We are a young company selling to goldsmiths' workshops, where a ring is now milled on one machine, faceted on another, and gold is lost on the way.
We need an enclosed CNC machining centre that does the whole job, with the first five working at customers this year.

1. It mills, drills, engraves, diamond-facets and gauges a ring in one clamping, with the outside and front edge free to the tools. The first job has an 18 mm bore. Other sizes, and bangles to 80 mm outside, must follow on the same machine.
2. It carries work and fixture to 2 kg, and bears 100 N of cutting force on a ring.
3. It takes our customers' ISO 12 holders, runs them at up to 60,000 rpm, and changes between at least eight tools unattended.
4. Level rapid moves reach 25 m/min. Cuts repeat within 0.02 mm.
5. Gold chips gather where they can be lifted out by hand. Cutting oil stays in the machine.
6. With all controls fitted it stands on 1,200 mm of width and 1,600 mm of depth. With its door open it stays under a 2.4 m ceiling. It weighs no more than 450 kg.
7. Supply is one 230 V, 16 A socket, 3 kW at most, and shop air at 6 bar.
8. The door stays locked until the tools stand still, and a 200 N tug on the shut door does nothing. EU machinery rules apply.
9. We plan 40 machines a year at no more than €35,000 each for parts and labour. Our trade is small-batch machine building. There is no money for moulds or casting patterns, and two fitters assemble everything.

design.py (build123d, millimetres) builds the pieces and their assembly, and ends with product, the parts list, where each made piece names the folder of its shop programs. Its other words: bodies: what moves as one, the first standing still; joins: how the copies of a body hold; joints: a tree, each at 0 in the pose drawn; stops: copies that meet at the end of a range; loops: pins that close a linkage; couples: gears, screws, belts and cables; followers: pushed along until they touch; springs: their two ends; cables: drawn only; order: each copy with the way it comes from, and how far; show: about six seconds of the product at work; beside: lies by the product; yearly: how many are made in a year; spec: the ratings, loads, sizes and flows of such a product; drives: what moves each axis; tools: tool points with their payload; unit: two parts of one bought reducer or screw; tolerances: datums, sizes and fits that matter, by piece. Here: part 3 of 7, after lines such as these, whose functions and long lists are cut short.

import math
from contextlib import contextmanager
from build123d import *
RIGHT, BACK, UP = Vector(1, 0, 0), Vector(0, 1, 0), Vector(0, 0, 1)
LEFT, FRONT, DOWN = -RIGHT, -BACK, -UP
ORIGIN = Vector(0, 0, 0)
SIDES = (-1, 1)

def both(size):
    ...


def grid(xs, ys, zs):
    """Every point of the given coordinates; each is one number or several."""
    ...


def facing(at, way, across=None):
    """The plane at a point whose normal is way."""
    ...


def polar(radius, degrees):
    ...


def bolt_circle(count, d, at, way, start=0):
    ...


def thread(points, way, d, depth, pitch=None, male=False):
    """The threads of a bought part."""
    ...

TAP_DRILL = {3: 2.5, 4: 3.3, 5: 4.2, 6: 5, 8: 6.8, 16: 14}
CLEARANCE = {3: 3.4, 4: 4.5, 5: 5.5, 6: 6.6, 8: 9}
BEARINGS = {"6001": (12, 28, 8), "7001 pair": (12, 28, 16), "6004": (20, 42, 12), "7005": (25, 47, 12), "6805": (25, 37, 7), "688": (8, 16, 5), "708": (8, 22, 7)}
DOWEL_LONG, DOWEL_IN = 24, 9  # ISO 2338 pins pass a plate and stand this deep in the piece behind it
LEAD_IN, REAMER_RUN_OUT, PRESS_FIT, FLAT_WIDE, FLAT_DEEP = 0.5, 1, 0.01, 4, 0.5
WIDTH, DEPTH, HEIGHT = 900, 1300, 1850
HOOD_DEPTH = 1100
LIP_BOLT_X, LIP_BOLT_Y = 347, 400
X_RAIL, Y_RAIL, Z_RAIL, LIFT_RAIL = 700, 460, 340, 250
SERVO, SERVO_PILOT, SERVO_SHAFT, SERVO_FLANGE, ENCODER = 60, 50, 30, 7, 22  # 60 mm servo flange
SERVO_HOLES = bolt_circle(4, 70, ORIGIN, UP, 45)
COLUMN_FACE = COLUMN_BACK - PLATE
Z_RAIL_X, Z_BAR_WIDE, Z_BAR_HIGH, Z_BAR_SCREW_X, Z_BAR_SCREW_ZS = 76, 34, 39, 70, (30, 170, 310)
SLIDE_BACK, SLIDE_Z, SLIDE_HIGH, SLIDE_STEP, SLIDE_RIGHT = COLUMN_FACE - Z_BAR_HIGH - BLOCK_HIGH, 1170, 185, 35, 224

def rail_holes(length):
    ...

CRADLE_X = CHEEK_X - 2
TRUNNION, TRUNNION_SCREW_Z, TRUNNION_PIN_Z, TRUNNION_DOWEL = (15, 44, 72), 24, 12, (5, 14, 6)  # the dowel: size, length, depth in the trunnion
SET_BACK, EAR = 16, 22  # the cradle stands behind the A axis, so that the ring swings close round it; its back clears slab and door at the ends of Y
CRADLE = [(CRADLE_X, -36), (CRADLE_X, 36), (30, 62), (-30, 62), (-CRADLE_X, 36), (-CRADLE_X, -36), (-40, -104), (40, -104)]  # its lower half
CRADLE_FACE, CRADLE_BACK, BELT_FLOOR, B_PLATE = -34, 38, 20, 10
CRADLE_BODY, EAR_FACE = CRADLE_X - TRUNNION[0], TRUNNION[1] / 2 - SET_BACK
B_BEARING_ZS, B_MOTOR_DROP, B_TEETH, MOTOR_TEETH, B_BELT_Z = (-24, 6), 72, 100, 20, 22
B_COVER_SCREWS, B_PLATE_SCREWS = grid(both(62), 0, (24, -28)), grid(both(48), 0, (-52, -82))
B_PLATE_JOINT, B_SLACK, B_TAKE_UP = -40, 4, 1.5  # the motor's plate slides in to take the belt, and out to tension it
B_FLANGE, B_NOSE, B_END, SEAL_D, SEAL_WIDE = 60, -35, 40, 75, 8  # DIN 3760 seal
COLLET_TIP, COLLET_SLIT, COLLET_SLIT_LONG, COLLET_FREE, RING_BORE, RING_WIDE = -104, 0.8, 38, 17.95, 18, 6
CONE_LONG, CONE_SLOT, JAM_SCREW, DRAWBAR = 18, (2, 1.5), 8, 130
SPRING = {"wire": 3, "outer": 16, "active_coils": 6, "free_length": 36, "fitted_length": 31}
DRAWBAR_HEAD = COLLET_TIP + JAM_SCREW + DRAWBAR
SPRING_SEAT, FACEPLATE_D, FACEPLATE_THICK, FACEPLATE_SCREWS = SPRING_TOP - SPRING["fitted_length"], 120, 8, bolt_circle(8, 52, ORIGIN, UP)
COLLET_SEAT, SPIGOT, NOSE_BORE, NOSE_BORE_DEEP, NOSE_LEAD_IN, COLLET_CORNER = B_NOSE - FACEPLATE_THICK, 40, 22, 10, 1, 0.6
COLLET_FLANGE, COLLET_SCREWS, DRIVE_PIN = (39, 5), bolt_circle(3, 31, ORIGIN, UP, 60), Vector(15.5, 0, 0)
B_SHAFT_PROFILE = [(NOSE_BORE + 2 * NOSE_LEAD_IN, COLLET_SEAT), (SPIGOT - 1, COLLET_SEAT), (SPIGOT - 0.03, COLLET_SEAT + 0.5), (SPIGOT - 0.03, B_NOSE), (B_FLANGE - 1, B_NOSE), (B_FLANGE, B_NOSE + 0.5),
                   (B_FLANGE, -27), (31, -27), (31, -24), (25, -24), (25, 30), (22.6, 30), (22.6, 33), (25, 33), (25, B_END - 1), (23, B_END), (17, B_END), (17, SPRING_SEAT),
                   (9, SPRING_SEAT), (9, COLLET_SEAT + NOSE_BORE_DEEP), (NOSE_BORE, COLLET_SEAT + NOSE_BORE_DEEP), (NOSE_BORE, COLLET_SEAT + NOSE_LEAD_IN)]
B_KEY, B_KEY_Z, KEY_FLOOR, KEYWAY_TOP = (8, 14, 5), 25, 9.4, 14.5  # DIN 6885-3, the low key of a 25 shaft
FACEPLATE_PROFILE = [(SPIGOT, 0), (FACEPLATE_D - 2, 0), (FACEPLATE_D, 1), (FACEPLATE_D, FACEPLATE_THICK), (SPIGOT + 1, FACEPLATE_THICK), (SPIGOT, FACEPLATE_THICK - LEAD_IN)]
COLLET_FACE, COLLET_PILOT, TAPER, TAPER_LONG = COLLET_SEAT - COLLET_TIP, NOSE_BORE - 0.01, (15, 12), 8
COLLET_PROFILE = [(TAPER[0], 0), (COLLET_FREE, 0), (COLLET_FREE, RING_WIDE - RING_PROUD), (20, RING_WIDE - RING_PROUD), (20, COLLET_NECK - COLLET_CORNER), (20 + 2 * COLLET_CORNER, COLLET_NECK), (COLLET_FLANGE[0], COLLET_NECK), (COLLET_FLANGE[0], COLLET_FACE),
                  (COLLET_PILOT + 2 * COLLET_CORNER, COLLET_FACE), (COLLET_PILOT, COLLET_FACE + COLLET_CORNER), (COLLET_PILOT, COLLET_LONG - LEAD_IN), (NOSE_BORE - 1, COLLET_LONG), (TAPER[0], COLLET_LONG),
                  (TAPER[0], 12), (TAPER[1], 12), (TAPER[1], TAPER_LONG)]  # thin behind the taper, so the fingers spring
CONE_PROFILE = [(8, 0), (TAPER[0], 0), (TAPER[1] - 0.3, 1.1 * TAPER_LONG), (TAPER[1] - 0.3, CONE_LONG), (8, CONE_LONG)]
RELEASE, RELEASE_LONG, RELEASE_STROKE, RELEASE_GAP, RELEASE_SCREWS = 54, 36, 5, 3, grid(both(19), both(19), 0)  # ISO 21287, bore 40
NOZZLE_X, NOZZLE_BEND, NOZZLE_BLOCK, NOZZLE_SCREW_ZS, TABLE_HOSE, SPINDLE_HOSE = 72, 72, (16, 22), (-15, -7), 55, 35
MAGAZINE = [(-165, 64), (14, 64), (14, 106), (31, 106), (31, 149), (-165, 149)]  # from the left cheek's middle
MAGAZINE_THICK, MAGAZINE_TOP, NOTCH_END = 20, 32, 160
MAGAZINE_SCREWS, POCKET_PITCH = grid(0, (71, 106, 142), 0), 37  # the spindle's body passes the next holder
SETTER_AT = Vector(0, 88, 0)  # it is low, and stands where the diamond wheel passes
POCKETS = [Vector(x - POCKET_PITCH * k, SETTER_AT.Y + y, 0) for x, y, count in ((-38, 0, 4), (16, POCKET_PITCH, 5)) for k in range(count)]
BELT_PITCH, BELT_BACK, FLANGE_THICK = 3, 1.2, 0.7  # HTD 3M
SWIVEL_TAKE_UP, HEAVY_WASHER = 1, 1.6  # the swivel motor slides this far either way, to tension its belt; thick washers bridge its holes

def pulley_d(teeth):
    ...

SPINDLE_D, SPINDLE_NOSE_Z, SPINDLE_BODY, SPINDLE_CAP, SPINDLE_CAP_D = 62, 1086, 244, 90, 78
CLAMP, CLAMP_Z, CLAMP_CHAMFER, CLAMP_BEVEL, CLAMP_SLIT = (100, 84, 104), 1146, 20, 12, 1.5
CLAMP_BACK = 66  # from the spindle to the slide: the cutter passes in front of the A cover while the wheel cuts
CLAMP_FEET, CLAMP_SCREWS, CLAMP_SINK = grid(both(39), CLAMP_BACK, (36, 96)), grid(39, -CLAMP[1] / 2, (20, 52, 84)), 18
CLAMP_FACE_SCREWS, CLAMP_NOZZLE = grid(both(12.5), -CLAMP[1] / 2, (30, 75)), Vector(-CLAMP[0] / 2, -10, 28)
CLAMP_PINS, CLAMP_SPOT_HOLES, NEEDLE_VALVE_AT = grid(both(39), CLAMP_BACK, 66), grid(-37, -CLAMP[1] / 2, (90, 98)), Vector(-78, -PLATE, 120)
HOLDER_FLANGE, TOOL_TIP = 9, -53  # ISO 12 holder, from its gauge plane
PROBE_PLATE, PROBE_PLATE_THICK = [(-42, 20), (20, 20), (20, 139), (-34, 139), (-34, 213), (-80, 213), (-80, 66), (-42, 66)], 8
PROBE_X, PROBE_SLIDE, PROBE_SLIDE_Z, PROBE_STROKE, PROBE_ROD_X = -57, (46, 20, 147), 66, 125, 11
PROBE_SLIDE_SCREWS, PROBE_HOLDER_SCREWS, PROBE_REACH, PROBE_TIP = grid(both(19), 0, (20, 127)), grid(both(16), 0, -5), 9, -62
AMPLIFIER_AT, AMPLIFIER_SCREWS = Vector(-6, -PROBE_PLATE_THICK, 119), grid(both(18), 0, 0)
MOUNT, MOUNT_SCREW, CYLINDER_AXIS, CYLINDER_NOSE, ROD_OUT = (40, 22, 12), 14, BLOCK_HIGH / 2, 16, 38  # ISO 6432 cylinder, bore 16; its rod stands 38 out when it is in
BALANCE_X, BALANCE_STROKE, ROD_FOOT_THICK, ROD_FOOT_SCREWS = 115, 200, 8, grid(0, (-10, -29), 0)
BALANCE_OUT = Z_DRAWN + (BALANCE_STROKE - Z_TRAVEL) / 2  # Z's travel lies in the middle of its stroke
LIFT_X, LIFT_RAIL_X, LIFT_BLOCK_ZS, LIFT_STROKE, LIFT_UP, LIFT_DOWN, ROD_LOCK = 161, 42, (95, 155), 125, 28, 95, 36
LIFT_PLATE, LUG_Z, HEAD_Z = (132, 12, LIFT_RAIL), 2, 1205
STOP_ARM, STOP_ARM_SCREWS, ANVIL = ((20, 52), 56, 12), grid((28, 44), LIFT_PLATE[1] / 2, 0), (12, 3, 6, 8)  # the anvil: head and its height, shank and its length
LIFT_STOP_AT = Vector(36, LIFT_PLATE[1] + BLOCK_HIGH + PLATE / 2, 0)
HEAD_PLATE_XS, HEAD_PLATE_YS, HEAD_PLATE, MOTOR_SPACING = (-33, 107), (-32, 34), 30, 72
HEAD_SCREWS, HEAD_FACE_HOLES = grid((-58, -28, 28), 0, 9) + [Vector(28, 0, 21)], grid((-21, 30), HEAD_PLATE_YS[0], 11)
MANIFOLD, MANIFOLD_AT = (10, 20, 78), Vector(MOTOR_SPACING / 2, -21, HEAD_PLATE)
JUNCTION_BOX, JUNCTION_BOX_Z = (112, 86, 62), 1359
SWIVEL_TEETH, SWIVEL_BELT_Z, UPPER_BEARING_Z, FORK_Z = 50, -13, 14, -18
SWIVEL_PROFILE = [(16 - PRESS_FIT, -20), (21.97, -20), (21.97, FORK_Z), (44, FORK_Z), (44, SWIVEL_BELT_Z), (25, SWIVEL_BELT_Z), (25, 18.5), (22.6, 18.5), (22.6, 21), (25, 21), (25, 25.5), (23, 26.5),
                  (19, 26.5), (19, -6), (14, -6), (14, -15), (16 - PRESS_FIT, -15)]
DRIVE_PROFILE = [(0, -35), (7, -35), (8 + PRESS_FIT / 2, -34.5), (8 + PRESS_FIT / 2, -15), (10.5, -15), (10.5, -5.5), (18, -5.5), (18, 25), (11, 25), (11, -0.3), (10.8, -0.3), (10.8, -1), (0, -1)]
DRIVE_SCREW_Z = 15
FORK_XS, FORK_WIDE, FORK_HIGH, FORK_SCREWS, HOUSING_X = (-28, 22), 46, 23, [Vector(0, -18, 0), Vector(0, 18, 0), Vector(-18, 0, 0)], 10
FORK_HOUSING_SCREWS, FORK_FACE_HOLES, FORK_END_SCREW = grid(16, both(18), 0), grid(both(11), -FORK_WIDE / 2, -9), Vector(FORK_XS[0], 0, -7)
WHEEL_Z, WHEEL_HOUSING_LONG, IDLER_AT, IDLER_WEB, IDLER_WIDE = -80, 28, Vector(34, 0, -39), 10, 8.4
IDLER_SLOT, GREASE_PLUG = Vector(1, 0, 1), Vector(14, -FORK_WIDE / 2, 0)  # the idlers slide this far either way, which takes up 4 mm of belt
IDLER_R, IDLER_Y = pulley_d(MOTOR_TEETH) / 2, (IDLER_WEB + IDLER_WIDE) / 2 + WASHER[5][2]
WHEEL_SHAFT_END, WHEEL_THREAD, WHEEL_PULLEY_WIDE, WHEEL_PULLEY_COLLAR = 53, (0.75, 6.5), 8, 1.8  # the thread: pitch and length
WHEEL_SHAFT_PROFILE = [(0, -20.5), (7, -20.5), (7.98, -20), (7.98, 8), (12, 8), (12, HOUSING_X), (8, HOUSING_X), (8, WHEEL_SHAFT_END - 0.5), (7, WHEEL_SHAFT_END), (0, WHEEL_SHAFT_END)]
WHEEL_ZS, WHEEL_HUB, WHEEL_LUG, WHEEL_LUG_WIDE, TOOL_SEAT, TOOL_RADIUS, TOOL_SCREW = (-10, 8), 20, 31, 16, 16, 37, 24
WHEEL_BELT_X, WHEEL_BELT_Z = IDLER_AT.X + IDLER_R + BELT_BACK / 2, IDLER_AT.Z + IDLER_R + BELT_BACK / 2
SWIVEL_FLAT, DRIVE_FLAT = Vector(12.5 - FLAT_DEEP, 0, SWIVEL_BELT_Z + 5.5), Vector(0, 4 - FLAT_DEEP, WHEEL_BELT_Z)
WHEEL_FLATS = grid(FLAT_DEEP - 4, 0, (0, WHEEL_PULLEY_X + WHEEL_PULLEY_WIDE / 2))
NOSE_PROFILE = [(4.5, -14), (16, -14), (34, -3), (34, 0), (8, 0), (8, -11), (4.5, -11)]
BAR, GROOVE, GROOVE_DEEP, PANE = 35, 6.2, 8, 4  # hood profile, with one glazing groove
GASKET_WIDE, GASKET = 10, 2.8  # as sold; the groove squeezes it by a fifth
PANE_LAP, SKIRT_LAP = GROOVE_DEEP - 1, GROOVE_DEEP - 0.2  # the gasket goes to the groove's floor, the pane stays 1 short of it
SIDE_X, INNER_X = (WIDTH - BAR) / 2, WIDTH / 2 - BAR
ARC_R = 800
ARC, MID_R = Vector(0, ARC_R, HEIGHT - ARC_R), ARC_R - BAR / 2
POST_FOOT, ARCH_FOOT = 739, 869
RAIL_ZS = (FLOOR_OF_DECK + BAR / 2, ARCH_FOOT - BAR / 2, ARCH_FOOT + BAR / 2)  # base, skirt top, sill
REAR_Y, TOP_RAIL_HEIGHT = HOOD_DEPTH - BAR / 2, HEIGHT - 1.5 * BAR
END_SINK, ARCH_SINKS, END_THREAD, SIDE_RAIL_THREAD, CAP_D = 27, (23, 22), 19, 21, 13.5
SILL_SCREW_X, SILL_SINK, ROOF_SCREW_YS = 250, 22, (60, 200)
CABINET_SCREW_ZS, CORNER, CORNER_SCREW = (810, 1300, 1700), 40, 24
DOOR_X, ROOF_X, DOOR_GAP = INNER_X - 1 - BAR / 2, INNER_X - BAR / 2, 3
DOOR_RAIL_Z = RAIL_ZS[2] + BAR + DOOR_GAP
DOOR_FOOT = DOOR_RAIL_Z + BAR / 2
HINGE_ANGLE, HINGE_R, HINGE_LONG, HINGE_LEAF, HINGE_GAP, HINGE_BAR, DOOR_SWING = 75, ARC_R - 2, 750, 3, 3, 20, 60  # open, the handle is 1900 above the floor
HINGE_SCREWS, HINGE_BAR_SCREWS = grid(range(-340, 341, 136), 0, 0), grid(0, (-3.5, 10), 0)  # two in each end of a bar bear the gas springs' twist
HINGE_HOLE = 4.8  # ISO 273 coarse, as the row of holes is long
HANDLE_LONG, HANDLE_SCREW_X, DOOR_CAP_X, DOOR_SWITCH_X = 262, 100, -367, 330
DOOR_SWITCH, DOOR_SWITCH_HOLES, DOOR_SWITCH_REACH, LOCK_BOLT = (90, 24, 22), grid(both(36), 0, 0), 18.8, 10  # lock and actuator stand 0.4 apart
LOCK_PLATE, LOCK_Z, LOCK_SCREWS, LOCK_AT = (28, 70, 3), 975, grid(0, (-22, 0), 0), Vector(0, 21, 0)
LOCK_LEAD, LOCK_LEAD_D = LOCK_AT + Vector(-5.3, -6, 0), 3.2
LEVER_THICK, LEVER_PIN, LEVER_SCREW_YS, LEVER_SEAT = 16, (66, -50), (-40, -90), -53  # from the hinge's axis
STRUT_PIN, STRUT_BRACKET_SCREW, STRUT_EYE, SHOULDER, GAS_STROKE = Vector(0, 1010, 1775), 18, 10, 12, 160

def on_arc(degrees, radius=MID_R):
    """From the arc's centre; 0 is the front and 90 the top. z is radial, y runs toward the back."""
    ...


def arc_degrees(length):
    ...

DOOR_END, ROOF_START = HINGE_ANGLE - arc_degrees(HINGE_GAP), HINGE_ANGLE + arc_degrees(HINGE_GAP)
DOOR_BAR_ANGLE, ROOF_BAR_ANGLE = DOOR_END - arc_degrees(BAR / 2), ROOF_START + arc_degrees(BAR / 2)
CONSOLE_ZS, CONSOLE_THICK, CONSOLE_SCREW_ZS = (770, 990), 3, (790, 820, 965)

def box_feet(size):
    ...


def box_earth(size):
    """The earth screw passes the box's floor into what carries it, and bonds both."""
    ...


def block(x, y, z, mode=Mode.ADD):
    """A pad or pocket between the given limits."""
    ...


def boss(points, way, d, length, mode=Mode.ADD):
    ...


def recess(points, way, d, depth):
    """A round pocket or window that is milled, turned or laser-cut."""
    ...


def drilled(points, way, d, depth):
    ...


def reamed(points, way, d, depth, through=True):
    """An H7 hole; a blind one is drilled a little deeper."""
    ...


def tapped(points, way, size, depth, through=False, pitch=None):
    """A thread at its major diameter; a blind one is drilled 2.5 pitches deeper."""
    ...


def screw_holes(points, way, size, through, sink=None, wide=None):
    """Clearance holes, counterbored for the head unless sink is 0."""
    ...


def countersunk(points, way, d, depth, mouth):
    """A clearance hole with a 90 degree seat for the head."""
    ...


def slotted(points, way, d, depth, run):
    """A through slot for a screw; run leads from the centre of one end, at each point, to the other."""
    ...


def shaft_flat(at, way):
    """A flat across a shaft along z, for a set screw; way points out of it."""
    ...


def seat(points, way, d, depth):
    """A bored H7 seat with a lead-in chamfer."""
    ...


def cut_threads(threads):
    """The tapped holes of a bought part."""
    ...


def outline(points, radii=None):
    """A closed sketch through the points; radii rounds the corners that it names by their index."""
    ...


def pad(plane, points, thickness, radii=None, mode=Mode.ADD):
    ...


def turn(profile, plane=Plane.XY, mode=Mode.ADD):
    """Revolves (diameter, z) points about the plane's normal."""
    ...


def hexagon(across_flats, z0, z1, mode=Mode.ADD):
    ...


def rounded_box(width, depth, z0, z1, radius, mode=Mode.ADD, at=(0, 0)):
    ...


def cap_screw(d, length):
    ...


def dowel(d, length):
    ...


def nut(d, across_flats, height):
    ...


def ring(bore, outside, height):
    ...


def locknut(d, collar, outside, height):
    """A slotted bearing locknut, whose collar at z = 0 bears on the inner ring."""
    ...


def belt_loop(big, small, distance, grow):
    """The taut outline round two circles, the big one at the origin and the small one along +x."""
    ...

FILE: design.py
def ear_holes(z, y=EAR_FACE):
    return grid(both(CRADLE_X - TRUNNION[0] / 2), y, both(z))


def make_cradle():
    front, bearing = Vector(0, CRADLE_FACE, 0), BEARINGS["7005"]
    with BuildPart() as part:
        pad(Plane.XZ.offset(-CRADLE_BACK), CRADLE, CRADLE_BACK - CRADLE_FACE)
        for side in SIDES:
            for ys in ((CRADLE_FACE, EAR_FACE), (EAR_FACE + EAR, CRADLE_BACK)):
                block((side * CRADLE_BODY, side * CRADLE_X), ys, (-110, 70), Mode.SUBTRACT)
        extrude(facing((0, BELT_FLOOR, 0), BACK, DOWN) * belt_loop(104, 32, B_MOTOR_DROP, 0), amount=CRADLE_BACK - BELT_FLOOR, dir=BACK, mode=Mode.SUBTRACT)
        drilled([Vector(0, BELT_FLOOR, -B_MOTOR_DROP)], FRONT, 12 + 2 * B_SLACK, 4)
        seat([front], BACK, SEAL_D, SEAL_WIDE)
        seat([front + BACK * SEAL_WIDE], BACK, bearing[1], B_BEARING_ZS[0] + bearing[2] - CRADLE_FACE - SEAL_WIDE)
        seat([Vector(0, BELT_FLOOR, 0)], FRONT, bearing[1], BELT_FLOOR - B_BEARING_ZS[1])
        recess([front], BACK, 41, BELT_FLOOR - CRADLE_FACE)
        tapped(ear_holes(TRUNNION_SCREW_Z, EAR_FACE + EAR), FRONT, 6, EAR, through=True)  # through the ears from behind, where a drill reaches them
        reamed(ear_holes(TRUNNION_PIN_Z), BACK, TRUNNION_DOWEL[0], TRUNNION_DOWEL[1] - TRUNNION_DOWEL[2], through=False)
        tapped([p + BACK * CRADLE_BACK for p in B_COVER_SCREWS + B_PLATE_SCREWS], FRONT, 4, 12.5)
        tapped(grid(both(NOZZLE_X), CRADLE_FACE, NOZZLE_SCREW_ZS[0]), BACK, 4, 11)
    return part.part


def cradle_back(zs):
    """The part of the cradle's outline between two heights, as a plate."""
    pad(Plane.XZ.offset(-B_PLATE), CRADLE, B_PLATE)
    block(both(CRADLE_BODY), (0, B_PLATE), zs, Mode.INTERSECT)


def make_b_motor_plate():
    motor = Vector(0, B_PLATE, -B_MOTOR_DROP)
    with BuildPart() as part:
        cradle_back((-110, B_PLATE_JOINT))
        seat([motor], FRONT, SERVO_PILOT, 3.5)
        recess([motor], FRONT, 24, B_PLATE)
        tapped(bolt_circle(4, 70, motor, FRONT, 45), FRONT, 4, B_PLATE, through=True)
        slotted([p + Vector(0, B_PLATE, B_TAKE_UP) for p in B_PLATE_SCREWS], FRONT, CLEARANCE[4], B_PLATE, DOWN * (B_TAKE_UP + B_SLACK))
    return part.part


def make_b_cover():
    """It closes the belt's pocket once the belt is on and tight, and carries the release cylinder."""
    back = BACK * B_PLATE
    with BuildPart() as part:
        cradle_back((B_PLATE_JOINT + 0.5, 70))
        recess([back], FRONT, 42, B_PLATE)
        tapped([Vector(p.X, B_PLATE, p.Y) for p in RELEASE_SCREWS], FRONT, 5, B_PLATE, through=True)
        screw_holes([p + back for p in B_COVER_SCREWS], FRONT, 4, B_PLATE)
    return part.part


def key_section():
    with BuildSketch() as sketch:
        SlotOverall(B_KEY[1], B_KEY[0], rotation=90)
    return facing((KEY_FLOOR, 0, B_KEY_Z), RIGHT) * sketch.sketch


def make_b_shaft():
    with BuildPart() as part:
        turn(B_SHAFT_PROFILE)
        extrude(key_section(), amount=B_KEY[2], dir=RIGHT, mode=Mode.SUBTRACT)
        tapped([p + UP * B_NOSE for p in FACEPLATE_SCREWS], UP, 4, 8, through=True)
        tapped([p + UP * COLLET_SEAT for p in COLLET_SCREWS], UP, 4, 9)
        reamed([DRIVE_PIN + UP * COLLET_SEAT], UP, 3, 4.5, through=False)
    return part.part


def make_drive_pin():
    return dowel(3, 8)


def make_key():
    with BuildPart() as part:
        extrude(Pos(-KEY_FLOOR, 0, -B_KEY_Z) * key_section(), amount=B_KEY[2], dir=RIGHT)
    return part.part


def make_lip_seal():
    with BuildPart() as part:
        outside, lip = SEAL_D + 0.3, B_FLANGE - 0.6  # as sold: tight in the bore and on the shaft
        turn([(outside, 0), (outside, SEAL_WIDE), (B_FLANGE + 3, SEAL_WIDE), (lip, 3), (lip, 2), (B_FLANGE + 2, 2), (B_FLANGE + 5, 6), (SEAL_D - 4, 6), (SEAL_D - 4, 0)])
    return part.part


def make_faceplate():
    with BuildPart() as part:
        turn(FACEPLATE_PROFILE)
        screw_holes(FACEPLATE_SCREWS, UP, 4, FACEPLATE_THICK, 3.5)
        drilled([Vector(*polar(38, -122), 0)], UP, 5, 3)  # index mark
    return part.part


def make_collet():
    with BuildPart() as part:
        turn(COLLET_PROFILE)
        block(both(12), both(COLLET_SLIT / 2), (0, COLLET_SLIT_LONG), Mode.SUBTRACT)
        block(both(COLLET_SLIT / 2), both(12), (0, COLLET_SLIT_LONG), Mode.SUBTRACT)
        drilled([DRIVE_PIN + UP * COLLET_FACE], DOWN, 3.2, COLLET_FLANGE[1])
        screw_holes([p + UP * COLLET_FACE for p in COLLET_SCREWS], DOWN, 4, COLLET_FLANGE[1], 0)
    return part.part


def make_collet_cone():
    """It is set on the drawbar by its slot while the release presses, and jammed there by a set screw."""
    with BuildPart() as part:
        turn(CONE_PROFILE)
        block(both(TAPER[0]), both(CONE_SLOT[0] / 2), (0, CONE_SLOT[1]), Mode.SUBTRACT)
    return part.part


def make_drawbar():
    return cap_screw(8, DRAWBAR)


def make_drawbar_spring():
    return ring(SPRING["outer"] - 2 * SPRING["wire"], SPRING["outer"], SPRING["fitted_length"])


def make_ring():
    with BuildPart() as part:
        boss([ORIGIN], UP, RING_BORE + 4, RING_WIDE)
        fillet(part.edges().filter_by(GeomType.CIRCLE), 1)
        recess([ORIGIN], UP, RING_BORE, RING_WIDE)
    return part.part


def make_release_cylinder():
    with BuildPart() as part:
        rounded_box(RELEASE, RELEASE, 0, RELEASE_LONG, 6)
        recess(RELEASE_SCREWS, UP, CLEARANCE[5], RELEASE_LONG)
        recess([ORIGIN], UP, 12.06, 12)
        recess([(0, 0, 12)], UP, 40.06, 12 + RELEASE_STROKE)
    return part.part


def make_release_piston():
    tip = DRAWBAR_HEAD + 8 + RELEASE_GAP - CRADLE_BACK - B_PLATE
    with BuildPart() as part:
        boss([(0, 0, tip)], UP, 12, 20 - tip)
        boss([(0, 0, 12 + RELEASE_STROKE)], UP, 40, 12)
    return part.part


def pulley_thread(radius, bore, z):
    return thread([(radius, 0, z)], LEFT, 3, radius - bore / 2 + 0.4)


def pulley(teeth, bore, wide, hubs, threads=(), keyway=False):
    """Teeth from z = 0 to wide; hubs: (diameter, from, to). The small pulleys have flanges, which keep the belts on."""
    hubs = hubs + [(22, z, z + FLANGE_THICK) for z in (0, wide - FLANGE_THICK) if teeth == MOTOR_TEETH]
    radius = pulley_d(teeth) / 2
    with BuildPart() as part:
        with BuildSketch():
            Circle(radius)
            with PolarLocations(radius - 0.3, teeth, 180 / teeth):
                Circle(0.9, mode=Mode.SUBTRACT)
        extrude(amount=wide)
        for d, start, end in hubs:
            boss([(0, 0, start)], UP, d, end - start)
        recess([(0, 0, -10)], UP, bore, 60)
        if keyway:
            block((0, KEYWAY_TOP), both(B_KEY[0] / 2), (-10, 50), Mode.SUBTRACT)
        if threads:
            cut_threads(threads)
    return part.part


def make_b_pulley():
    return pulley(B_TEETH, 25, 11, [(32, -4, 0)], keyway=True)


def make_b_motor_pulley():
    return pulley(MOTOR_TEETH, 11, 11, [(18, 11, 19)], pulley_thread(9, 11, 15))


def belt(big, small, distance, wide):
    """The belt's back, without its teeth"""
    with BuildPart() as part:
        extrude(belt_loop(pulley_d(big), pulley_d(small), distance, BELT_BACK), amount=wide, dir=UP)
        extrude(belt_loop(pulley_d(big), pulley_d(small), distance, 0), amount=wide, dir=UP, mode=Mode.SUBTRACT)
    return part.part


def make_b_belt():
    return belt(B_TEETH, MOTOR_TEETH, B_MOTOR_DROP, 9)


# ---------------------------------------------------------------- coolant nozzles, magazine
def hose_end(degrees):
    """Where a jointed hose ends that leaves its block upward and bends toward +x."""
    out, rise = polar(NOZZLE_BEND, degrees)
    return Pos(NOZZLE_BEND - out, 0, rise) * Rot(0, degrees, 0)


def jointed_hose(degrees):
    """The bore through its links is left out"""
    count = round(degrees / 11)
    with BuildPart() as part:
        for k in range(count):
            start, end = hose_end(degrees * k / count).position, hose_end(degrees * (k + 1) / count).position
            length = (end - start).length
            turn([(0, 0.8), (11, 0.8), (14, 3.5), (13, 6.5), (8.5, length - 1.5), (8.5, length + 1.5), (0, length + 1.5)], facing(start, (end - start).normalized(), BACK))
        boss([ORIGIN], UP, 8, 3)
        split(bisect_by=Plane(hose_end(degrees)), keep=Keep.BOTTOM)
    return part.part


def make_nozzle_block():
    side, high = NOZZLE_BLOCK
    with BuildPart() as part:
        block(both(side / 2), both(side / 2), (-high, 0))
        recess([(0, -side / 2, NOZZLE_SCREW_ZS[0])], BACK, CLEARANCE[4], side)
        recess([(-side / 2, 0, NOZZLE_SCREW_ZS[1])], RIGHT, CLEARANCE[4], side)
    return part.part


def make_table_hose():
    return jointed_hose(TABLE_HOSE)


def make_spindle_hose():
    return jointed_hose(SPINDLE_HOSE)


def make_nozzle_collar():
    with BuildPart() as part:
        turn([(0, 0), (12, 0), (15, 2), (14, 6), (0, 6)])
        hexagon(13, 6, 10)
    return part.part


def make_nozzle_tip():
    with BuildPart() as part:
        turn([(2, 10), (8, 10), (8, 19), (3.5, 24), (2, 24)])
    return part.part


def make_magazine():
    with BuildPart() as part:
        pad(Plane.XY.offset(-MAGAZINE_THICK), MAGAZINE, MAGAZINE_THICK, {2: 9})
        seat(POCKETS, DOWN, 17.2, MAGAZINE_THICK)
        tapped([SETTER_AT], DOWN, 8, MAGAZINE_THICK, through=True)
        screw_holes(MAGAZINE_SCREWS, DOWN, 5, MAGAZINE_THICK)
    return part.part


def make_tool_setter():
    with BuildPart() as part:
        turn([(0, -12), (8, -12), (8, 0), (16, 0), (16, 11), (6, 12), (6, 16), (10, 16), (10, 18), (0, 18)])
    return part.part


# ---------------------------------------------------------------- spindle
def make_spindle_clamp():
    x, y, c = CLAMP[0] / 2, CLAMP[1] / 2, CLAMP_CHAMFER
    with BuildPart() as part:
        pad(Plane.XY, [(-x, CLAMP_BACK), (-x, c - y), (c - x, -y), (x - c, -y), (x, c - y), (x, CLAMP_BACK)], CLAMP[2])
        for side in SIDES:
            pad(Plane.XZ.offset(-CLAMP_BACK), [(side * (x - CLAMP_BEVEL), 0), (side * x, 0), (side * x, CLAMP_BEVEL)], CLAMP_BACK + y, mode=Mode.SUBTRACT)
        seat([UP * CLAMP[2]], DOWN, SPINDLE_D, CLAMP[2])
        screw_holes(CLAMP_SCREWS, BACK, 6, y, CLAMP_SINK)
        tapped([p + BACK * y for p in CLAMP_SCREWS], BACK, 6, 18)
        block((0, x), both(CLAMP_SLIT / 2), (0, CLAMP[2]), Mode.SUBTRACT)
        tapped(CLAMP_FEET, FRONT, 6, 14)
        reamed(CLAMP_PINS, FRONT, 5, DOWEL_IN + 1, through=False)
        tapped(CLAMP_FACE_SCREWS, BACK, 4, 8)
        drilled(CLAMP_SPOT_HOLES, BACK, 3, 11)
        tapped([CLAMP_NOZZLE], RIGHT, 4, 11)
    return part.part


def make_needle_valve():
    """It sets the flow of the spindle's nozzle."""
    with BuildPart() as part:
        block(both(8), (-16, 0), (-8, 14))
        turn([(0, 14), (13, 14), (13, 21), (9, 24), (6, 24), (6, 33), (9, 33), (9, 43), (0, 43)], Plane((0, -8, 0)))
        recess([ORIGIN], FRONT, CLEARANCE[4], 16)
    return part.part


def make_spindle():
    with BuildPart() as part:
        turn([(24.06, 4), (56, 4), (56, 8), (SPINDLE_D - 2, 8), (SPINDLE_D, 9), (SPINDLE_D, SPINDLE_BODY), (0, SPINDLE_BODY), (0, 200.05), (34.2, 200.05), (34.2, 59.95), (24.06, 59.95)])
        block((-30, 2), (-55, -20), (204, 236))
        boss(grid((-22, -6), -48, 236), UP, 14, 58)  # power and encoder plugs
        boss([(14, -26, 214)], FRONT, 10, 16)  # coolant
    return part.part


def make_spindle_cap():
    """The air cylinder that releases the tool."""
    with BuildPart() as part:
        turn([(0, 0), (SPINDLE_CAP_D - 4, 0), (SPINDLE_CAP_D, 3), (SPINDLE_CAP_D, SPINDLE_CAP - 2), (SPINDLE_CAP_D - 4, SPINDLE_CAP), (12, SPINDLE_CAP), (12, SPINDLE_CAP + 18), (0, SPINDLE_CAP + 18)], Plane.XY.offset(SPINDLE_BODY))
    return part.part


def taper():
    return [(12.7, 0), (9, 20), (5, 20), (5, 25), (7, 25), (7, 28), (0, 28)]


def make_spindle_rotor():
    with BuildPart() as part:
        turn([(12.7, 0), (42, 0), (45, 1.5), (45, 3.5), (24, 3.5), (24, 60), (34, 60), (34, 200), (0, 200), (0, 28), (9, 28), (9, 20)])
    return part.part


def make_tool_holder():
    with BuildPart() as part:
        turn([(0, -15), (4, -15), (4, -27), (14, -27), (17, -24), (17, -HOLDER_FLANGE), (28, -HOLDER_FLANGE), (28, -6.5), (24, -4.5), (28, -2.5), (28, 0)] + taper())
    return part.part


def make_cutter():
    with BuildPart() as part:
        turn([(0, -15), (4, -15), (4, TOOL_TIP + 6), (0.3, TOOL_TIP), (0, TOOL_TIP)])
        block((0, 3), both(3), (TOOL_TIP, TOOL_TIP + 8), Mode.SUBTRACT)
    return part.part


# ---------------------------------------------------------------- probe
def probe_plate_screws():
    """Into the clamp, from the front; into the air slide, from behind."""
    return [Vector(p.X, -PROBE_PLATE_THICK, p.Z) for p in CLAMP_FACE_SCREWS], [p + Vector(PROBE_X, 0, PROBE_SLIDE_Z) for p in PROBE_SLIDE_SCREWS]

def make_probe_plate():
    clamp, slide = probe_plate_screws()
    with BuildPart() as part:
        pad(Plane.XZ, PROBE_PLATE, PROBE_PLATE_THICK, {3: 7, 7: 7})
        screw_holes(clamp, BACK, 4, PROBE_PLATE_THICK)
        screw_holes(slide, FRONT, 4, PROBE_PLATE_THICK, 0)
        tapped([AMPLIFIER_AT + p for p in AMPLIFIER_SCREWS], BACK, 3, PROBE_PLATE_THICK, through=True)
    return part.part


def make_probe_slide():
    wide, deep, high = PROBE_SLIDE
    with BuildPart() as part:
        block(both(wide / 2), (-deep, 0), (0, high))
        recess(grid(both(PROBE_ROD_X), -deep / 2, 0), UP, 6.06, high)
        recess(grid(0, -deep, (20, high - 20)), BACK, 6, 3)
        cut_threads(thread(PROBE_SLIDE_SCREWS, FRONT, 4, 10))
    return part.part


def make_probe_rods():
    wide, deep, high = PROBE_SLIDE
    with BuildPart() as part:
        for z in (-10, high + PROBE_STROKE):
            block(both(wide / 2), (-deep, -1), (z, z + 10))
        boss(grid(both(PROBE_ROD_X), -deep / 2, 0), UP, 6, high + PROBE_STROKE)
        boss(grid(both(PROBE_ROD_X), -deep / 2, high + PROBE_STROKE + 10), UP, 7, 4)
        cut_threads(thread([p + FRONT * deep for p in PROBE_HOLDER_SCREWS], BACK, 3, 9))
    return part.part


def make_probe_holder():
    half, deep = PROBE_SLIDE[0] / 2, 2 * PROBE_REACH
    with BuildPart() as part:
        block(both(half), (-deep, 0), (-10, 0))
        reamed([FRONT * PROBE_REACH], DOWN, 8, 10)
        screw_holes([p + FRONT * deep for p in PROBE_HOLDER_SCREWS], BACK, 3, deep, 4)
        tapped([Vector(0, -deep, -5)], BACK, 3, 5.5, through=True)
    return part.part


def make_probe():
    """On a ring's outside it works with the spindle empty."""
    with BuildPart() as part:
        turn([(0, -30), (8, -30), (8, 68), (5, 70), (5, 76), (0, 76)])
    return part.part


def make_probe_boot():
    with BuildPart() as part:
        turn([(0, -30)] + [(7.5 - 2.5 * (k % 2), -30 - 2 * k) for k in range(13)] + [(4, -56), (4, PROBE_TIP + 2), (2, PROBE_TIP), (0, PROBE_TIP)])
    return part.part


def make_probe_amplifier():
    with BuildPart() as part:
        block(both(26), (-18, 0), both(18))
        chamfer(part.edges().filter_by(Axis.Y), 2)
        recess(AMPLIFIER_SCREWS, FRONT, CLEARANCE[3], 18)
    return part.part


# ---------------------------------------------------------------- air cylinders and the head's lift
def mount(size, pitch=None):
    wide, deep, high = MOUNT
    with BuildPart() as part:
        block(both(wide / 2), (0, deep), (0, high))
        tapped([Vector(0, CYLINDER_AXIS, high)], DOWN, size, high, through=True, pitch=pitch)
        tapped(grid(both(MOUNT_SCREW), 0, high / 2), BACK, 4, 10.5)
    return part.part


def make_cylinder_mount():
    return mount(CYLINDER_NOSE, 1.5)


def make_rod_lug():
    return mount(6)


def cylinder_barrel(stroke, lock=0):
    """lock: the length of a rod lock between nose and barrel; such a cylinder has two end switches."""
    end = lock + stroke
    with BuildPart() as part:
        turn([(6.06, -16), (CYLINDER_NOSE, -16), (CYLINDER_NOSE, 0), (20, 0), (20, end + 52), (12, end + 56), (0, end + 56), (0, end + 32), (16.06, end + 32), (16.06, lock + 20), (6.06, lock + 20)])
        if lock:
            block(both(13), both(10), (2, lock))
            recess([ORIGIN], UP, 6.06, lock)
            for z in (lock + 16, end + 16):
                block((9, 16), both(3), (z, z + 20))
    return part.part


def cylinder_rod(piston, end):
    """From the barrel's shoulder: where the piston stands, and where the rod ends."""
    with BuildPart() as part:
        boss([(0, 0, end)], UP, 6, piston - end)
        boss([(0, 0, piston)], UP, 16, 12)
    return part.part


LIFT_ROD_END, LIFT_CYLINDER_TOP = -ROD_OUT - LIFT_UP, ROD_LOCK + LIFT_STROKE + 56
BALANCE_ROD_END = -ROD_OUT - BALANCE_OUT


def make_lift_cylinder():
    return cylinder_barrel(LIFT_STROKE, ROD_LOCK)


def make_lift_rod():
    return cylinder_rod(20 + ROD_LOCK + LIFT_STROKE - LIFT_UP, LIFT_ROD_END)


def make_balance_cylinder():
    return cylinder_barrel(BALANCE_STROKE)


def make_balance_rod():
    return cylinder_rod(20 + BALANCE_STROKE - BALANCE_OUT, BALANCE_ROD_END)


def make_rod_foot():
    """Under the right rail bar."""
    rod = Vector(BALANCE_X - Z_RAIL_X, SLIDE_BACK + CYLINDER_AXIS - COLUMN_FACE, 0)
    with BuildPart() as part:
        pad(Plane.XY.offset(-ROD_FOOT_THICK), [(-17, 0), (-17, rod.Y - 10), (rod.X + 10, rod.Y - 10), (rod.X + 10, rod.Y + 10), (17, 0)], ROD_FOOT_THICK)
        screw_holes(ROD_FOOT_SCREWS, DOWN, 5, ROD_FOOT_THICK, 0)
        tapped([rod], DOWN, 6, ROD_FOOT_THICK, through=True)
    return part.part


def lift_plate_screws():
    """From behind into the head plate; from the front into the lug."""
    return [p + BACK * LIFT_PLATE[1] for p in HEAD_SCREWS], grid(both(MOUNT_SCREW), 0, LUG_Z + MOUNT[2] / 2)


def make_lift_plate():
    wide, thick, high = LIFT_PLATE
    head, lug = lift_plate_screws()
    with BuildPart() as part:
        block(both(wide / 2), (0, thick), (0, high))
        screw_holes(head, FRONT, 5, thick)
        screw_holes(lug, BACK, 4, thick)
        tapped(grid(both(LIFT_RAIL_X), thick, [high / 2 + z for z in rail_holes(LIFT_RAIL)]), FRONT, 4, thick, through=True)
        tapped([Vector(0, thick, JUNCTION_BOX_Z - HEAD_Z + p.Y) for p in box_feet(JUNCTION_BOX)], FRONT, 4, thick, through=True)
        tapped([Vector(0, thick, JUNCTION_BOX_Z - HEAD_Z + box_earth(JUNCTION_BOX).Y)], FRONT, 6, thick, through=True)
        tapped([p + UP * high for p in STOP_ARM_SCREWS], DOWN, 5, 15)
    return part.part


def make_stop_arm():
    """On top of the lift plate; it reaches back over the Z slide."""
    xs, long, thick = STOP_ARM
    with BuildPart() as part:
        block(xs, (0, long), (0, thick))
        screw_holes(STOP_ARM_SCREWS, UP, 5, thick, 0)
        tapped([LIFT_STOP_AT], UP, 10, thick, through=True, pitch=1)
    return part.part


def make_lift_stop():
    """A shock absorber, whose hardened face is the stop."""
    with BuildPart() as part:
        turn([(0, 0), (8.6, 0), (10, 0.7), (10, 42), (8, 43), (8, 47), (0, 47)])
    return part.part


def make_stop_nut():
    return nut(10, 13, 4)


def make_stop_anvil():
    head, high, shank, long = ANVIL
    with BuildPart() as part:
        turn([(0, -long), (shank - 1, -long), (shank + PRESS_FIT, LEAD_IN - long), (shank + PRESS_FIT, 0), (head, 0), (head, high - 0.5), (head - 1, high), (0, high)])
    return part.part


# ---------------------------------------------------------------- diamond head
def make_head_plate():
    top, right, bearing = UP * HEAD_PLATE, RIGHT * MOTOR_SPACING, BEARINGS["6805"]
    with BuildPart() as part:
        block(HEAD_PLATE_XS, HEAD_PLATE_YS, (0, HEAD_PLATE))
        chamfer(part.edges().filter_by(Axis.Z).group_by(Axis.Y)[0], 3)
        seat([top], DOWN, SERVO_PILOT, HEAD_PLATE - UPPER_BEARING_Z - bearing[2])
        recess([top + right], DOWN, SERVO_PILOT + 2 * SWIVEL_TAKE_UP + 1, 3.5)
        seat([UP * (UPPER_BEARING_Z + bearing[2])], DOWN, bearing[1], bearing[2])
        seat([ORIGIN], UP, bearing[1] - PRESS_FIT, bearing[2])
        recess([ORIGIN], UP, 34, HEAD_PLATE)
        recess([right], UP, 24, HEAD_PLATE)
        tapped([top + p for p in SERVO_HOLES], DOWN, 4, 11)
        drilled([top + right + p for p in SERVO_HOLES], DOWN, 4 + 2 * SWIVEL_TAKE_UP, HEAD_PLATE)
        tapped([p + Vector(MOTOR_SPACING / 2, HEAD_PLATE_YS[1], 0) for p in HEAD_SCREWS], FRONT, 5, 11)
        tapped(HEAD_FACE_HOLES, BACK, 4, 7)
        screw_holes([MANIFOLD_AT + BACK * 4 - top], UP, 4, HEAD_PLATE, 13)
        drilled([MANIFOLD_AT + FRONT * 5], DOWN, 3, HEAD_PLATE)  # blows the chips off the wheel
    return part.part


def make_air_manifold():
    wide, deep, high = MANIFOLD
    with BuildPart() as part:
        block(both(wide / 2), both(deep / 2), (0, high))
        tapped([BACK * 4], UP, 4, 10)
        drilled([FRONT * 5], UP, 3, 22)
        tapped([Vector(0, -deep / 2, 18)], BACK, 5, 8)
    return part.part


def make_air_elbow():
    with BuildPart() as part:
        turn([(2, -3), (5, -3), (5, 0), (9, 0), (9, 13), (0, 13), (0, 8), (2, 8)])
        boss([(0, 0, 8)], BACK, 8.5, 18)
    return part.part


def make_swivel_shaft():
    with BuildPart() as part:
        turn(SWIVEL_PROFILE)
        shaft_flat(SWIVEL_FLAT, RIGHT)
        tapped([p + UP * FORK_Z for p in FORK_SCREWS], UP, 3, SWIVEL_BELT_Z - FORK_Z, through=True)
    return part.part


def make_swivel_pulley():
    return pulley(SWIVEL_TEETH, 25, 11, [(28.5, 11, 13)], pulley_thread(24, 25, 5.5))


def make_swivel_motor_pulley():
    return pulley(MOTOR_TEETH, 11, 11, [(18, 11, 32)], pulley_thread(9, 11, 23))


def make_swivel_belt():
    return belt(SWIVEL_TEETH, MOTOR_TEETH, MOTOR_SPACING, 9)


def make_drive_shaft():
    with BuildPart() as part:
        turn(DRIVE_PROFILE)
        shaft_flat(DRIVE_FLAT, BACK)
        tapped([Vector(9, 0, DRIVE_SCREW_Z)], LEFT, 3, 4, through=True)
    return part.part


WHEEL_PULLEY_THREAD = pulley_thread(IDLER_R, 8, WHEEL_PULLEY_WIDE / 2)


def make_wheel_pulley():
    return pulley(MOTOR_TEETH, 8, WHEEL_PULLEY_WIDE, [(12, -WHEEL_PULLEY_COLLAR, 0)], WHEEL_PULLEY_THREAD)


def make_wheel_locknut():
    return locknut(8, 12, 16, 4.5)


def make_fork():
    with BuildPart() as part:
        block(FORK_XS, both(FORK_WIDE / 2), (-FORK_HIGH, 0))
        chamfer(part.edges().filter_by(Axis.Z).group_by(Axis.X)[0], 8)
        rounded_box(52, 27, -FORK_HIGH, -5, 8, Mode.SUBTRACT, (14, 0))  # room for pulley and belt
        seat([ORIGIN], DOWN, 22, 5)
        screw_holes([p + DOWN * FORK_HIGH for p in FORK_SCREWS], UP, 3, FORK_HIGH, 11.5)
        screw_holes(FORK_HOUSING_SCREWS, DOWN, 4, FORK_HIGH, 4.2)
        tapped(FORK_FACE_HOLES, BACK, 3, 5)
        tapped([FORK_END_SCREW], RIGHT, 3, 5.5)
    return part.part


def make_wheel_housing():
    """On the wheel's axis, at the face toward the wheel."""
    long, top, idler = WHEEL_HOUSING_LONG, FORK_Z - FORK_HIGH - WHEEL_Z, IDLER_AT - Vector(HOUSING_X, 0, WHEEL_Z)
    shoulder, bearing, lug, floor = FORK_XS[1] - HOUSING_X, BEARINGS["708"], 7, 28
    with BuildPart() as part:
        pad(Plane.XZ.offset(-FORK_WIDE / 2), [(0, -17), (long, -17), (long, floor + 3), (idler.X + lug, floor + 9), (idler.X + lug, idler.Z + lug), (idler.X - lug, idler.Z + lug),
                                              (idler.X - lug, top), (0, top)], FORK_WIDE, {2: 7, 6: 4.5})
        for side in SIDES:
            pad(Plane.XZ.offset(side * IDLER_WEB / 2), [(shoulder, floor), (long + lug, floor), (long + lug, 50), (shoulder, 50)], side * (FORK_WIDE - IDLER_WEB) / 2, {0: 5}, Mode.SUBTRACT)
        seat([ORIGIN], RIGHT, bearing[1], bearing[2])
        seat([RIGHT * long], LEFT, bearing[1], bearing[2])
        drilled([ORIGIN], RIGHT, bearing[1] - 3, long)
        slotted([idler - IDLER_SLOT + FRONT * (IDLER_WEB / 2)], BACK, CLEARANCE[5], IDLER_WEB, IDLER_SLOT * 2)
        tapped([Vector(p.X - HOUSING_X, p.Y, top) for p in FORK_HOUSING_SCREWS], DOWN, 4, 8.5)
        tapped([GREASE_PLUG], BACK, 4, (FORK_WIDE - bearing[1]) / 2 + 2, through=True)
    return part.part


def make_idler():
    """The belt's teeth run on it."""
    return pulley(MOTOR_TEETH, 5, IDLER_WIDE, [])


def make_wheel_belt():
    """From the upright drive shaft over two idlers to the level wheel shaft, with a quarter twist in each span.
    The second twist undoes the first, so that the teeth lie on both pulleys and on the idlers.
    Its teeth are left out"""
    radius = (pulley_d(MOTOR_TEETH) + BELT_BACK) / 2

    def section(at, along, wide):
        return Face.make_rect(6, BELT_BACK, Plane(at, x_dir=wide, z_dir=along))

    def twisted(start, end, along, wide, degrees):
        return [section(start + (end - start) * (k / 6), along, wide.rotate(Axis(ORIGIN, along), degrees * k / 6)) for k in range(7)]

    with BuildPart() as part:
        for side in SIDES:
            top, idler = Vector(0, side * radius, WHEEL_BELT_Z), Vector(IDLER_AT.X, side * IDLER_Y, WHEEL_BELT_Z)
            down, low = Vector(WHEEL_BELT_X, side * IDLER_Y, IDLER_AT.Z), Vector(WHEEL_BELT_X, side * radius, WHEEL_Z)
            loft(twisted(top, idler, RIGHT, UP, 90 * side))
            revolve(section(idler, RIGHT, BACK), Axis(IDLER_AT, BACK), 90)
            loft(twisted(down, low, DOWN, BACK, -90 * side))
        revolve(section(top, RIGHT, UP), Axis.Z, 180)
        revolve(section(low, DOWN, RIGHT), Axis((0, 0, WHEEL_Z), LEFT), 180)
    return part.part


def make_wheel_shaft():
    with BuildPart() as part:
        turn(WHEEL_SHAFT_PROFILE)
        for at in WHEEL_FLATS:
            shaft_flat(at, LEFT)
        tapped([UP * WHEEL_SHAFT_PROFILE[0][1]], UP, 4, 10.5)
    return part.part


def lugs():
    return [Vector(*polar(1, a), 0) for a in (0, 120, 240)]


def make_diamond_wheel():
    start, end = WHEEL_ZS
    with BuildPart() as part:
        with BuildSketch(Plane.XY.offset(start)) as star:
            Circle(WHEEL_HUB)
            with PolarLocations(WHEEL_LUG / 2, 3):
                Rectangle(WHEEL_LUG, WHEEL_LUG_WIDE)
            fillet([v for v in star.vertices() if abs(math.hypot(v.X, v.Y) - WHEEL_HUB) < 0.01], 7)
        extrude(amount=end - start)
        reamed([UP * start], UP, 8, end - start)
        for lug in lugs():
            reamed([lug * WHEEL_LUG], -lug, 4, WHEEL_LUG - TOOL_SEAT, through=False)
        tapped([lug * TOOL_SCREW + UP * start for lug in lugs()], UP, 3, -start - 1.3, through=True)
        tapped([LEFT * WHEEL_HUB], RIGHT, 4, WHEEL_HUB - 3.4, through=True)
    return part.part


def make_diamond_tool():
    length = TOOL_RADIUS - TOOL_SEAT
    with BuildPart() as part:
        boss([ORIGIN], UP, 3.99, length)
        for side in SIDES:
            pad(Plane.XZ.offset(-3), [(0, length), (side * 3, length - 2), (side * 3, length)], 6, mode=Mode.SUBTRACT)
        block(both(3), (0.5, 3), (length - 5, length), Mode.SUBTRACT)
    return part.part


def make_wheel_nose():
    with BuildPart() as part:
        turn(NOSE_PROFILE)
    return part.part


# ---------------------------------------------------------------- hood
def hood_section(turn_by=0):
    """The groove opens toward +y, unless it is turned."""
    with BuildSketch() as section:
        RectangleRounded(BAR, BAR, 2)
        Circle(TAP_DRILL[6] / 2, mode=Mode.SUBTRACT)
        with GridLocations(23, 23, 2, 2):
            RectangleRounded(8, 8, 1, mode=Mode.SUBTRACT)
        with Locations(polar((BAR - GROOVE_DEEP) / 2, 90 + turn_by)):
            Rectangle(GROOVE, GROOVE_DEEP, rotation=turn_by, mode=Mode.SUBTRACT)
    return section.sketch


def end_holes(points, way):
    """For the screw into the core of the rail that butts on the far side. Those along y take a cap."""
    screw_holes(points, way, 6, BAR, END_SINK, CAP_D if abs(way.Y) > 0.99 else None)


def hood_rail(length, deep=END_THREAD):
    """A rail along z about its middle, tapped at both ends."""
    extrude(hood_section(), amount=length / 2, dir=UP, both=True)
    for way in (UP, DOWN):
        tapped([way * (-length / 2)], way, 6, deep)


FRONT_RAIL, SIDE_RAIL, ROOF_RAIL = 2 * INNER_X, HOOD_DEPTH - 2 * BAR, 2 * ROOF_X - BAR


def make_base_rail():
    with BuildPart() as part:
        hood_rail(FRONT_RAIL)
        tapped(grid(-BAR / 2, 0, both(LIP_BOLT_X)), RIGHT, 6, 11)
    return part.part


def make_side_base_rail():
    with BuildPart() as part:
        hood_rail(SIDE_RAIL)
        tapped(grid(-BAR / 2, 0, both(LIP_BOLT_Y)), RIGHT, 6, 11)
    return part.part


def make_side_rail():
    with BuildPart() as part:
        hood_rail(SIDE_RAIL, SIDE_RAIL_THREAD)
    return part.part


def make_skirt_rail():
    with BuildPart() as part:
        hood_rail(FRONT_RAIL)
        tapped(grid(0, -BAR / 2, both(SILL_SCREW_X)), BACK, 6, 14)
    return part.part


def make_sill_rail():
    with BuildPart() as part:
        hood_rail(FRONT_RAIL)
        screw_holes(grid(0, -BAR / 2, both(SILL_SCREW_X)), BACK, 6, BAR, SILL_SINK)
        tapped([Vector(-BAR / 2, 0, DOOR_SWITCH_X + p.X) for p in DOOR_SWITCH_HOLES], RIGHT, 4, 10)
    return part.part


def make_rear_top_rail():
    with BuildPart() as part:
        hood_rail(FRONT_RAIL)
        tapped(grid(0, -BAR / 2, both(INNER_X - CORNER_SCREW)), BACK, 6, 11)
    return part.part


def make_roof_end_rail():
    with BuildPart() as part:
        hood_rail(ROOF_RAIL)
    return part.part


def corner_post(side):
    zs = [z - POST_FOOT for z in RAIL_ZS[:2]]
    with BuildPart() as part:
        extrude(hood_section(), amount=ARCH_FOOT - POST_FOOT, dir=UP)
        end_holes(grid(0, -BAR / 2, zs), BACK)
        end_holes(grid(side * BAR / 2, 0, zs), LEFT * side)
        if side < 0:
            tapped(grid(-BAR / 2, 0, [z - POST_FOOT for z in CONSOLE_SCREW_ZS[:2]]), RIGHT, 5, 12)
    return part.part


def make_left_corner_post():
    return corner_post(-1)


def make_right_corner_post():
    return corner_post(1)


def rear_post(side):
    length, up = HEIGHT - BAR - POST_FOOT, lambda zs: [z - POST_FOOT for z in zs]
    with BuildPart() as part:
        extrude(hood_section(180), amount=length, dir=UP)
        tapped([UP * length], DOWN, 6, END_THREAD)
        end_holes(grid(0, BAR / 2, up(RAIL_ZS)), FRONT)
        end_holes(grid(side * BAR / 2, 0, up((RAIL_ZS[0], TOP_RAIL_HEIGHT))), LEFT * side)
        tapped(grid(0, BAR / 2, up(CABINET_SCREW_ZS)), FRONT, 6, 12.5)
        tapped(grid(-side * BAR / 2, 0, up([TOP_RAIL_HEIGHT - BAR / 2 - CORNER_SCREW])), RIGHT * side, 6, 11)
    return part.part


def make_left_rear_post():
    return rear_post(-1)


def make_right_rear_post():
    return rear_post(1)


def across_arc(degrees):
    """The plane of a section at that place on the arc; its y points to the arc's centre."""
    return Plane(on_arc(degrees) * Rot(-90, 0, 0))


def curved(section, rise, start, end, tail):
    """A section run up a straight, round the hood's arc, and along the roof."""
    if rise:
        extrude(across_arc(start) * section, amount=rise, dir=DOWN)
    revolve(across_arc(start) * section, Axis(ORIGIN, LEFT), end - start)
    if tail:
        extrude(across_arc(end) * section, amount=tail, dir=BACK)


ARCH_PATH = (ARC.Z - ARCH_FOOT, 0, 90, HOOD_DEPTH - ARC.Y)
DOOR_PATH = (ARC.Z - DOOR_FOOT, 0, DOOR_END, 0)
ROOF_PATH = (0, ROOF_START, 90, HOOD_DEPTH - ARC.Y)


def arch(side):
    sill, outside = RAIL_ZS[2] - ARC.Z, side * BAR / 2
    with BuildPart() as part:
        curved(hood_section(), *ARCH_PATH)
        for at, way, sink in zip((Vector(0, -ARC_R, sill), Vector(0, REAR_Y - ARC.Y, ARC_R)), (BACK, DOWN), ARCH_SINKS):
            screw_holes([at], way, 6, BAR, sink, CAP_D)
            countersunk([at + way * sink], way, CLEARANCE[6], BAR - sink, CAP_D)
        end_holes([Vector(outside, -MID_R, sill)] + grid(outside, ROOF_SCREW_YS, MID_R), LEFT * side)
        if side < 0:
            tapped([Vector(outside, -MID_R, CONSOLE_SCREW_ZS[2] - ARC.Z)], RIGHT, 5, 12)
        else:
            tapped([Vector(0, -ARC_R, LOCK_Z + p.Y - ARC.Z) for p in LOCK_SCREWS], BACK, 4, 9)
            tapped([Vector(0, -ARC_R, LOCK_Z + LOCK_AT.Y - ARC.Z)], BACK, 8, 10)
            for y, way in ((-ARC_R, BACK), (BAR - ARC_R, FRONT)):
                drilled([Vector(LOCK_LEAD.X, y, LOCK_Z + LOCK_LEAD.Y - ARC.Z)], way, LOCK_LEAD_D, BAR / 2 + 1)
    return part.part


def make_left_arch():
    return arch(-1)


def make_right_arch():
    return arch(1)


def roof_rail(side):
    outside = RIGHT * (side * BAR / 2)
    with BuildPart() as part:
        curved(hood_section(90 * side), *ROOF_PATH)
        end_holes([outside + point(on_arc(ROOF_BAR_ANGLE), *-p) for p in HINGE_BAR_SCREWS] + [outside + Vector(0, REAR_Y - ARC.Y, MID_R)], LEFT * side)
        tapped(grid(outside.X, ROOF_SCREW_YS, MID_R), LEFT * side, 6, 14)
        tapped(grid(side * (DOOR_X - ROOF_X), [STRUT_PIN.Y - ARC.Y + y for y in both(STRUT_BRACKET_SCREW)], ARC_R - BAR), UP, 5, 12)
    return part.part


def make_left_roof_rail():
    return roof_rail(-1)


def make_right_roof_rail():
    return roof_rail(1)


def door_arch(side):
    hinge = on_arc(HINGE_ANGLE, HINGE_R)
    with BuildPart() as part:
        curved(hood_section(90 * side), *DOOR_PATH)
        tapped([Vector(0, -MID_R, -DOOR_PATH[0])], UP, 6, END_THREAD)
        end_holes([RIGHT * (side * BAR / 2) + point(on_arc(DOOR_BAR_ANGLE), *p) for p in HINGE_BAR_SCREWS], LEFT * side)
        for y in LEVER_SCREW_YS:
            face = math.sqrt((ARC_R - BAR) ** 2 - y * y) - HINGE_R
            tapped([point(hinge, 0, y, face - 0.5)], direction(hinge, UP), 6, 13.5)
    return part.part


def make_left_door_arch():
    return door_arch(-1)


def make_right_door_arch():
    return door_arch(1)


def make_door_rail():
    with BuildPart() as part:
        extrude(hood_section(), amount=DOOR_X + BAR / 2, dir=UP, both=True)
        end_holes(grid(0, -BAR / 2, both(DOOR_X)), BACK)
        screw_holes(grid(BAR / 2, 0, both(HANDLE_SCREW_X)), LEFT, 4, BAR, 22)
        drilled([Vector(-BAR / 2, 0, DOOR_CAP_X)], RIGHT, CAP_D, 8)
        tapped([Vector(BAR / 2, 0, DOOR_SWITCH_X + p.X) for p in DOOR_SWITCH_HOLES], LEFT, 4, 10)
    return part.part


def hinge_bar_section():
    half, thick, deep, groove = BAR / 2, HINGE_BAR / 2, GROOVE_DEEP, GROOVE / 2
    return outline([(half, -thick), (half, thick), (-half, thick), (-half, groove), (deep - half, groove), (deep - half, -groove), (-half, -groove), (-half, -thick)], dict.fromkeys((0, 1, 2, 7), 1.5))


def hinge_bar(length):
    """Along x; the pane's groove opens toward -y, and the hinge lies on top."""
    with BuildPart() as part:
        extrude(Plane.YZ * hinge_bar_section(), amount=length / 2, dir=RIGHT, both=True)
        for way in (RIGHT, LEFT):
            tapped([p - way * (length / 2) for p in HINGE_BAR_SCREWS], way, 6, END_THREAD)
        tapped([p + UP * (HINGE_BAR / 2) for p in HINGE_SCREWS], DOWN, 4, 9)
    return part.part


def make_door_hinge_bar():
    return hinge_bar(2 * DOOR_X - BAR)


def make_roof_hinge_bar():
    return hinge_bar(ROOF_RAIL)


def hinge_leaf(first):
    """On its bar's top face, with the knuckles toward +y; the leaf whose first knuckle is at the end carries the pin."""
    axis, half = (on_arc(DOOR_BAR_ANGLE, MID_R + HINGE_BAR / 2).inverse() * on_arc(HINGE_ANGLE, HINGE_R)).position, HINGE_LONG // 2
    with BuildPart() as part:
        block(both(half), both(14), (0, HINGE_LEAF))
        for x in range(50 * first - half, half, 100):
            boss([axis + RIGHT * (x + 0.1)], RIGHT, 9, 49.8)
            block((x + 0.1, x + 49.9), (10, axis.Y - 2), (0, HINGE_LEAF))
        (recess if first else boss)([axis + LEFT * half], RIGHT, 4 + 0.06 * first, HINGE_LONG)
        recess(HINGE_SCREWS, UP, HINGE_HOLE, HINGE_LEAF)
    return part.part


def make_fixed_hinge_leaf():
    return hinge_leaf(0)


def make_door_hinge_leaf():
    return hinge_leaf(1)


def side_outline(inset):
    radius, bottom, back = ARC_R - BAR + PANE_LAP - inset, RAIL_ZS[2] + BAR / 2 - PANE_LAP + inset - ARC.Z, HOOD_DEPTH - BAR + PANE_LAP - inset - ARC.Y
    with BuildSketch(Plane.YZ) as sketch:
        with BuildLine():
            Polyline((0, radius), (back, radius), (back, bottom), (-radius, bottom), (-radius, 0))
            RadiusArc((-radius, 0), (0, radius), radius)
        make_face()
    return sketch.sketch


def make_side_pane():
    with BuildPart() as part:
        extrude(side_outline(0), amount=PANE, dir=RIGHT)
    return part.part


def make_side_gasket():
    with BuildPart() as part:
        extrude(side_outline(PANE_LAP - GROOVE_DEEP), amount=GASKET, dir=RIGHT)
        extrude(side_outline(GASKET_WIDE), amount=GASKET, dir=RIGHT, mode=Mode.SUBTRACT)
    return part.part


def strip(half, start, end):
    return outline([(-half, start), (half, start), (half, end), (-half, end)])


def pane_path(which, inset=0):
    """Half the width of the door's or the roof's pane, and its path."""
    lap = BAR / 2 - PANE_LAP + inset
    if which == "door":
        return DOOR_X - lap, (ARC.Z - DOOR_RAIL_Z - lap, 0, DOOR_BAR_ANGLE - arc_degrees(lap), 0)
    return ROOF_X - lap, (0, ROOF_BAR_ANGLE + arc_degrees(lap), 90, REAR_Y - lap - ARC.Y)


def curved_pane(which):
    half, path = pane_path(which)
    with BuildPart() as part:
        curved(strip(half, -GROOVE / 2, PANE - GROOVE / 2), *path)
    return part.part


def curved_gasket(which):
    (half, path), (inner, window) = pane_path(which, PANE_LAP - GROOVE_DEEP), pane_path(which, GASKET_WIDE)
    with BuildPart() as opening:
        curved(strip(inner, -GROOVE, GROOVE), *window)
    with BuildPart() as part:
        curved(strip(half, PANE - GROOVE / 2, PANE - GROOVE / 2 + GASKET), *path)
        add(opening.part, mode=Mode.SUBTRACT)
    return part.part


def make_door_pane():
    return curved_pane("door")


def make_roof_pane():
    return curved_pane("roof")


def make_door_gasket():
    return curved_gasket("door")


def make_roof_gasket():
    return curved_gasket("roof")
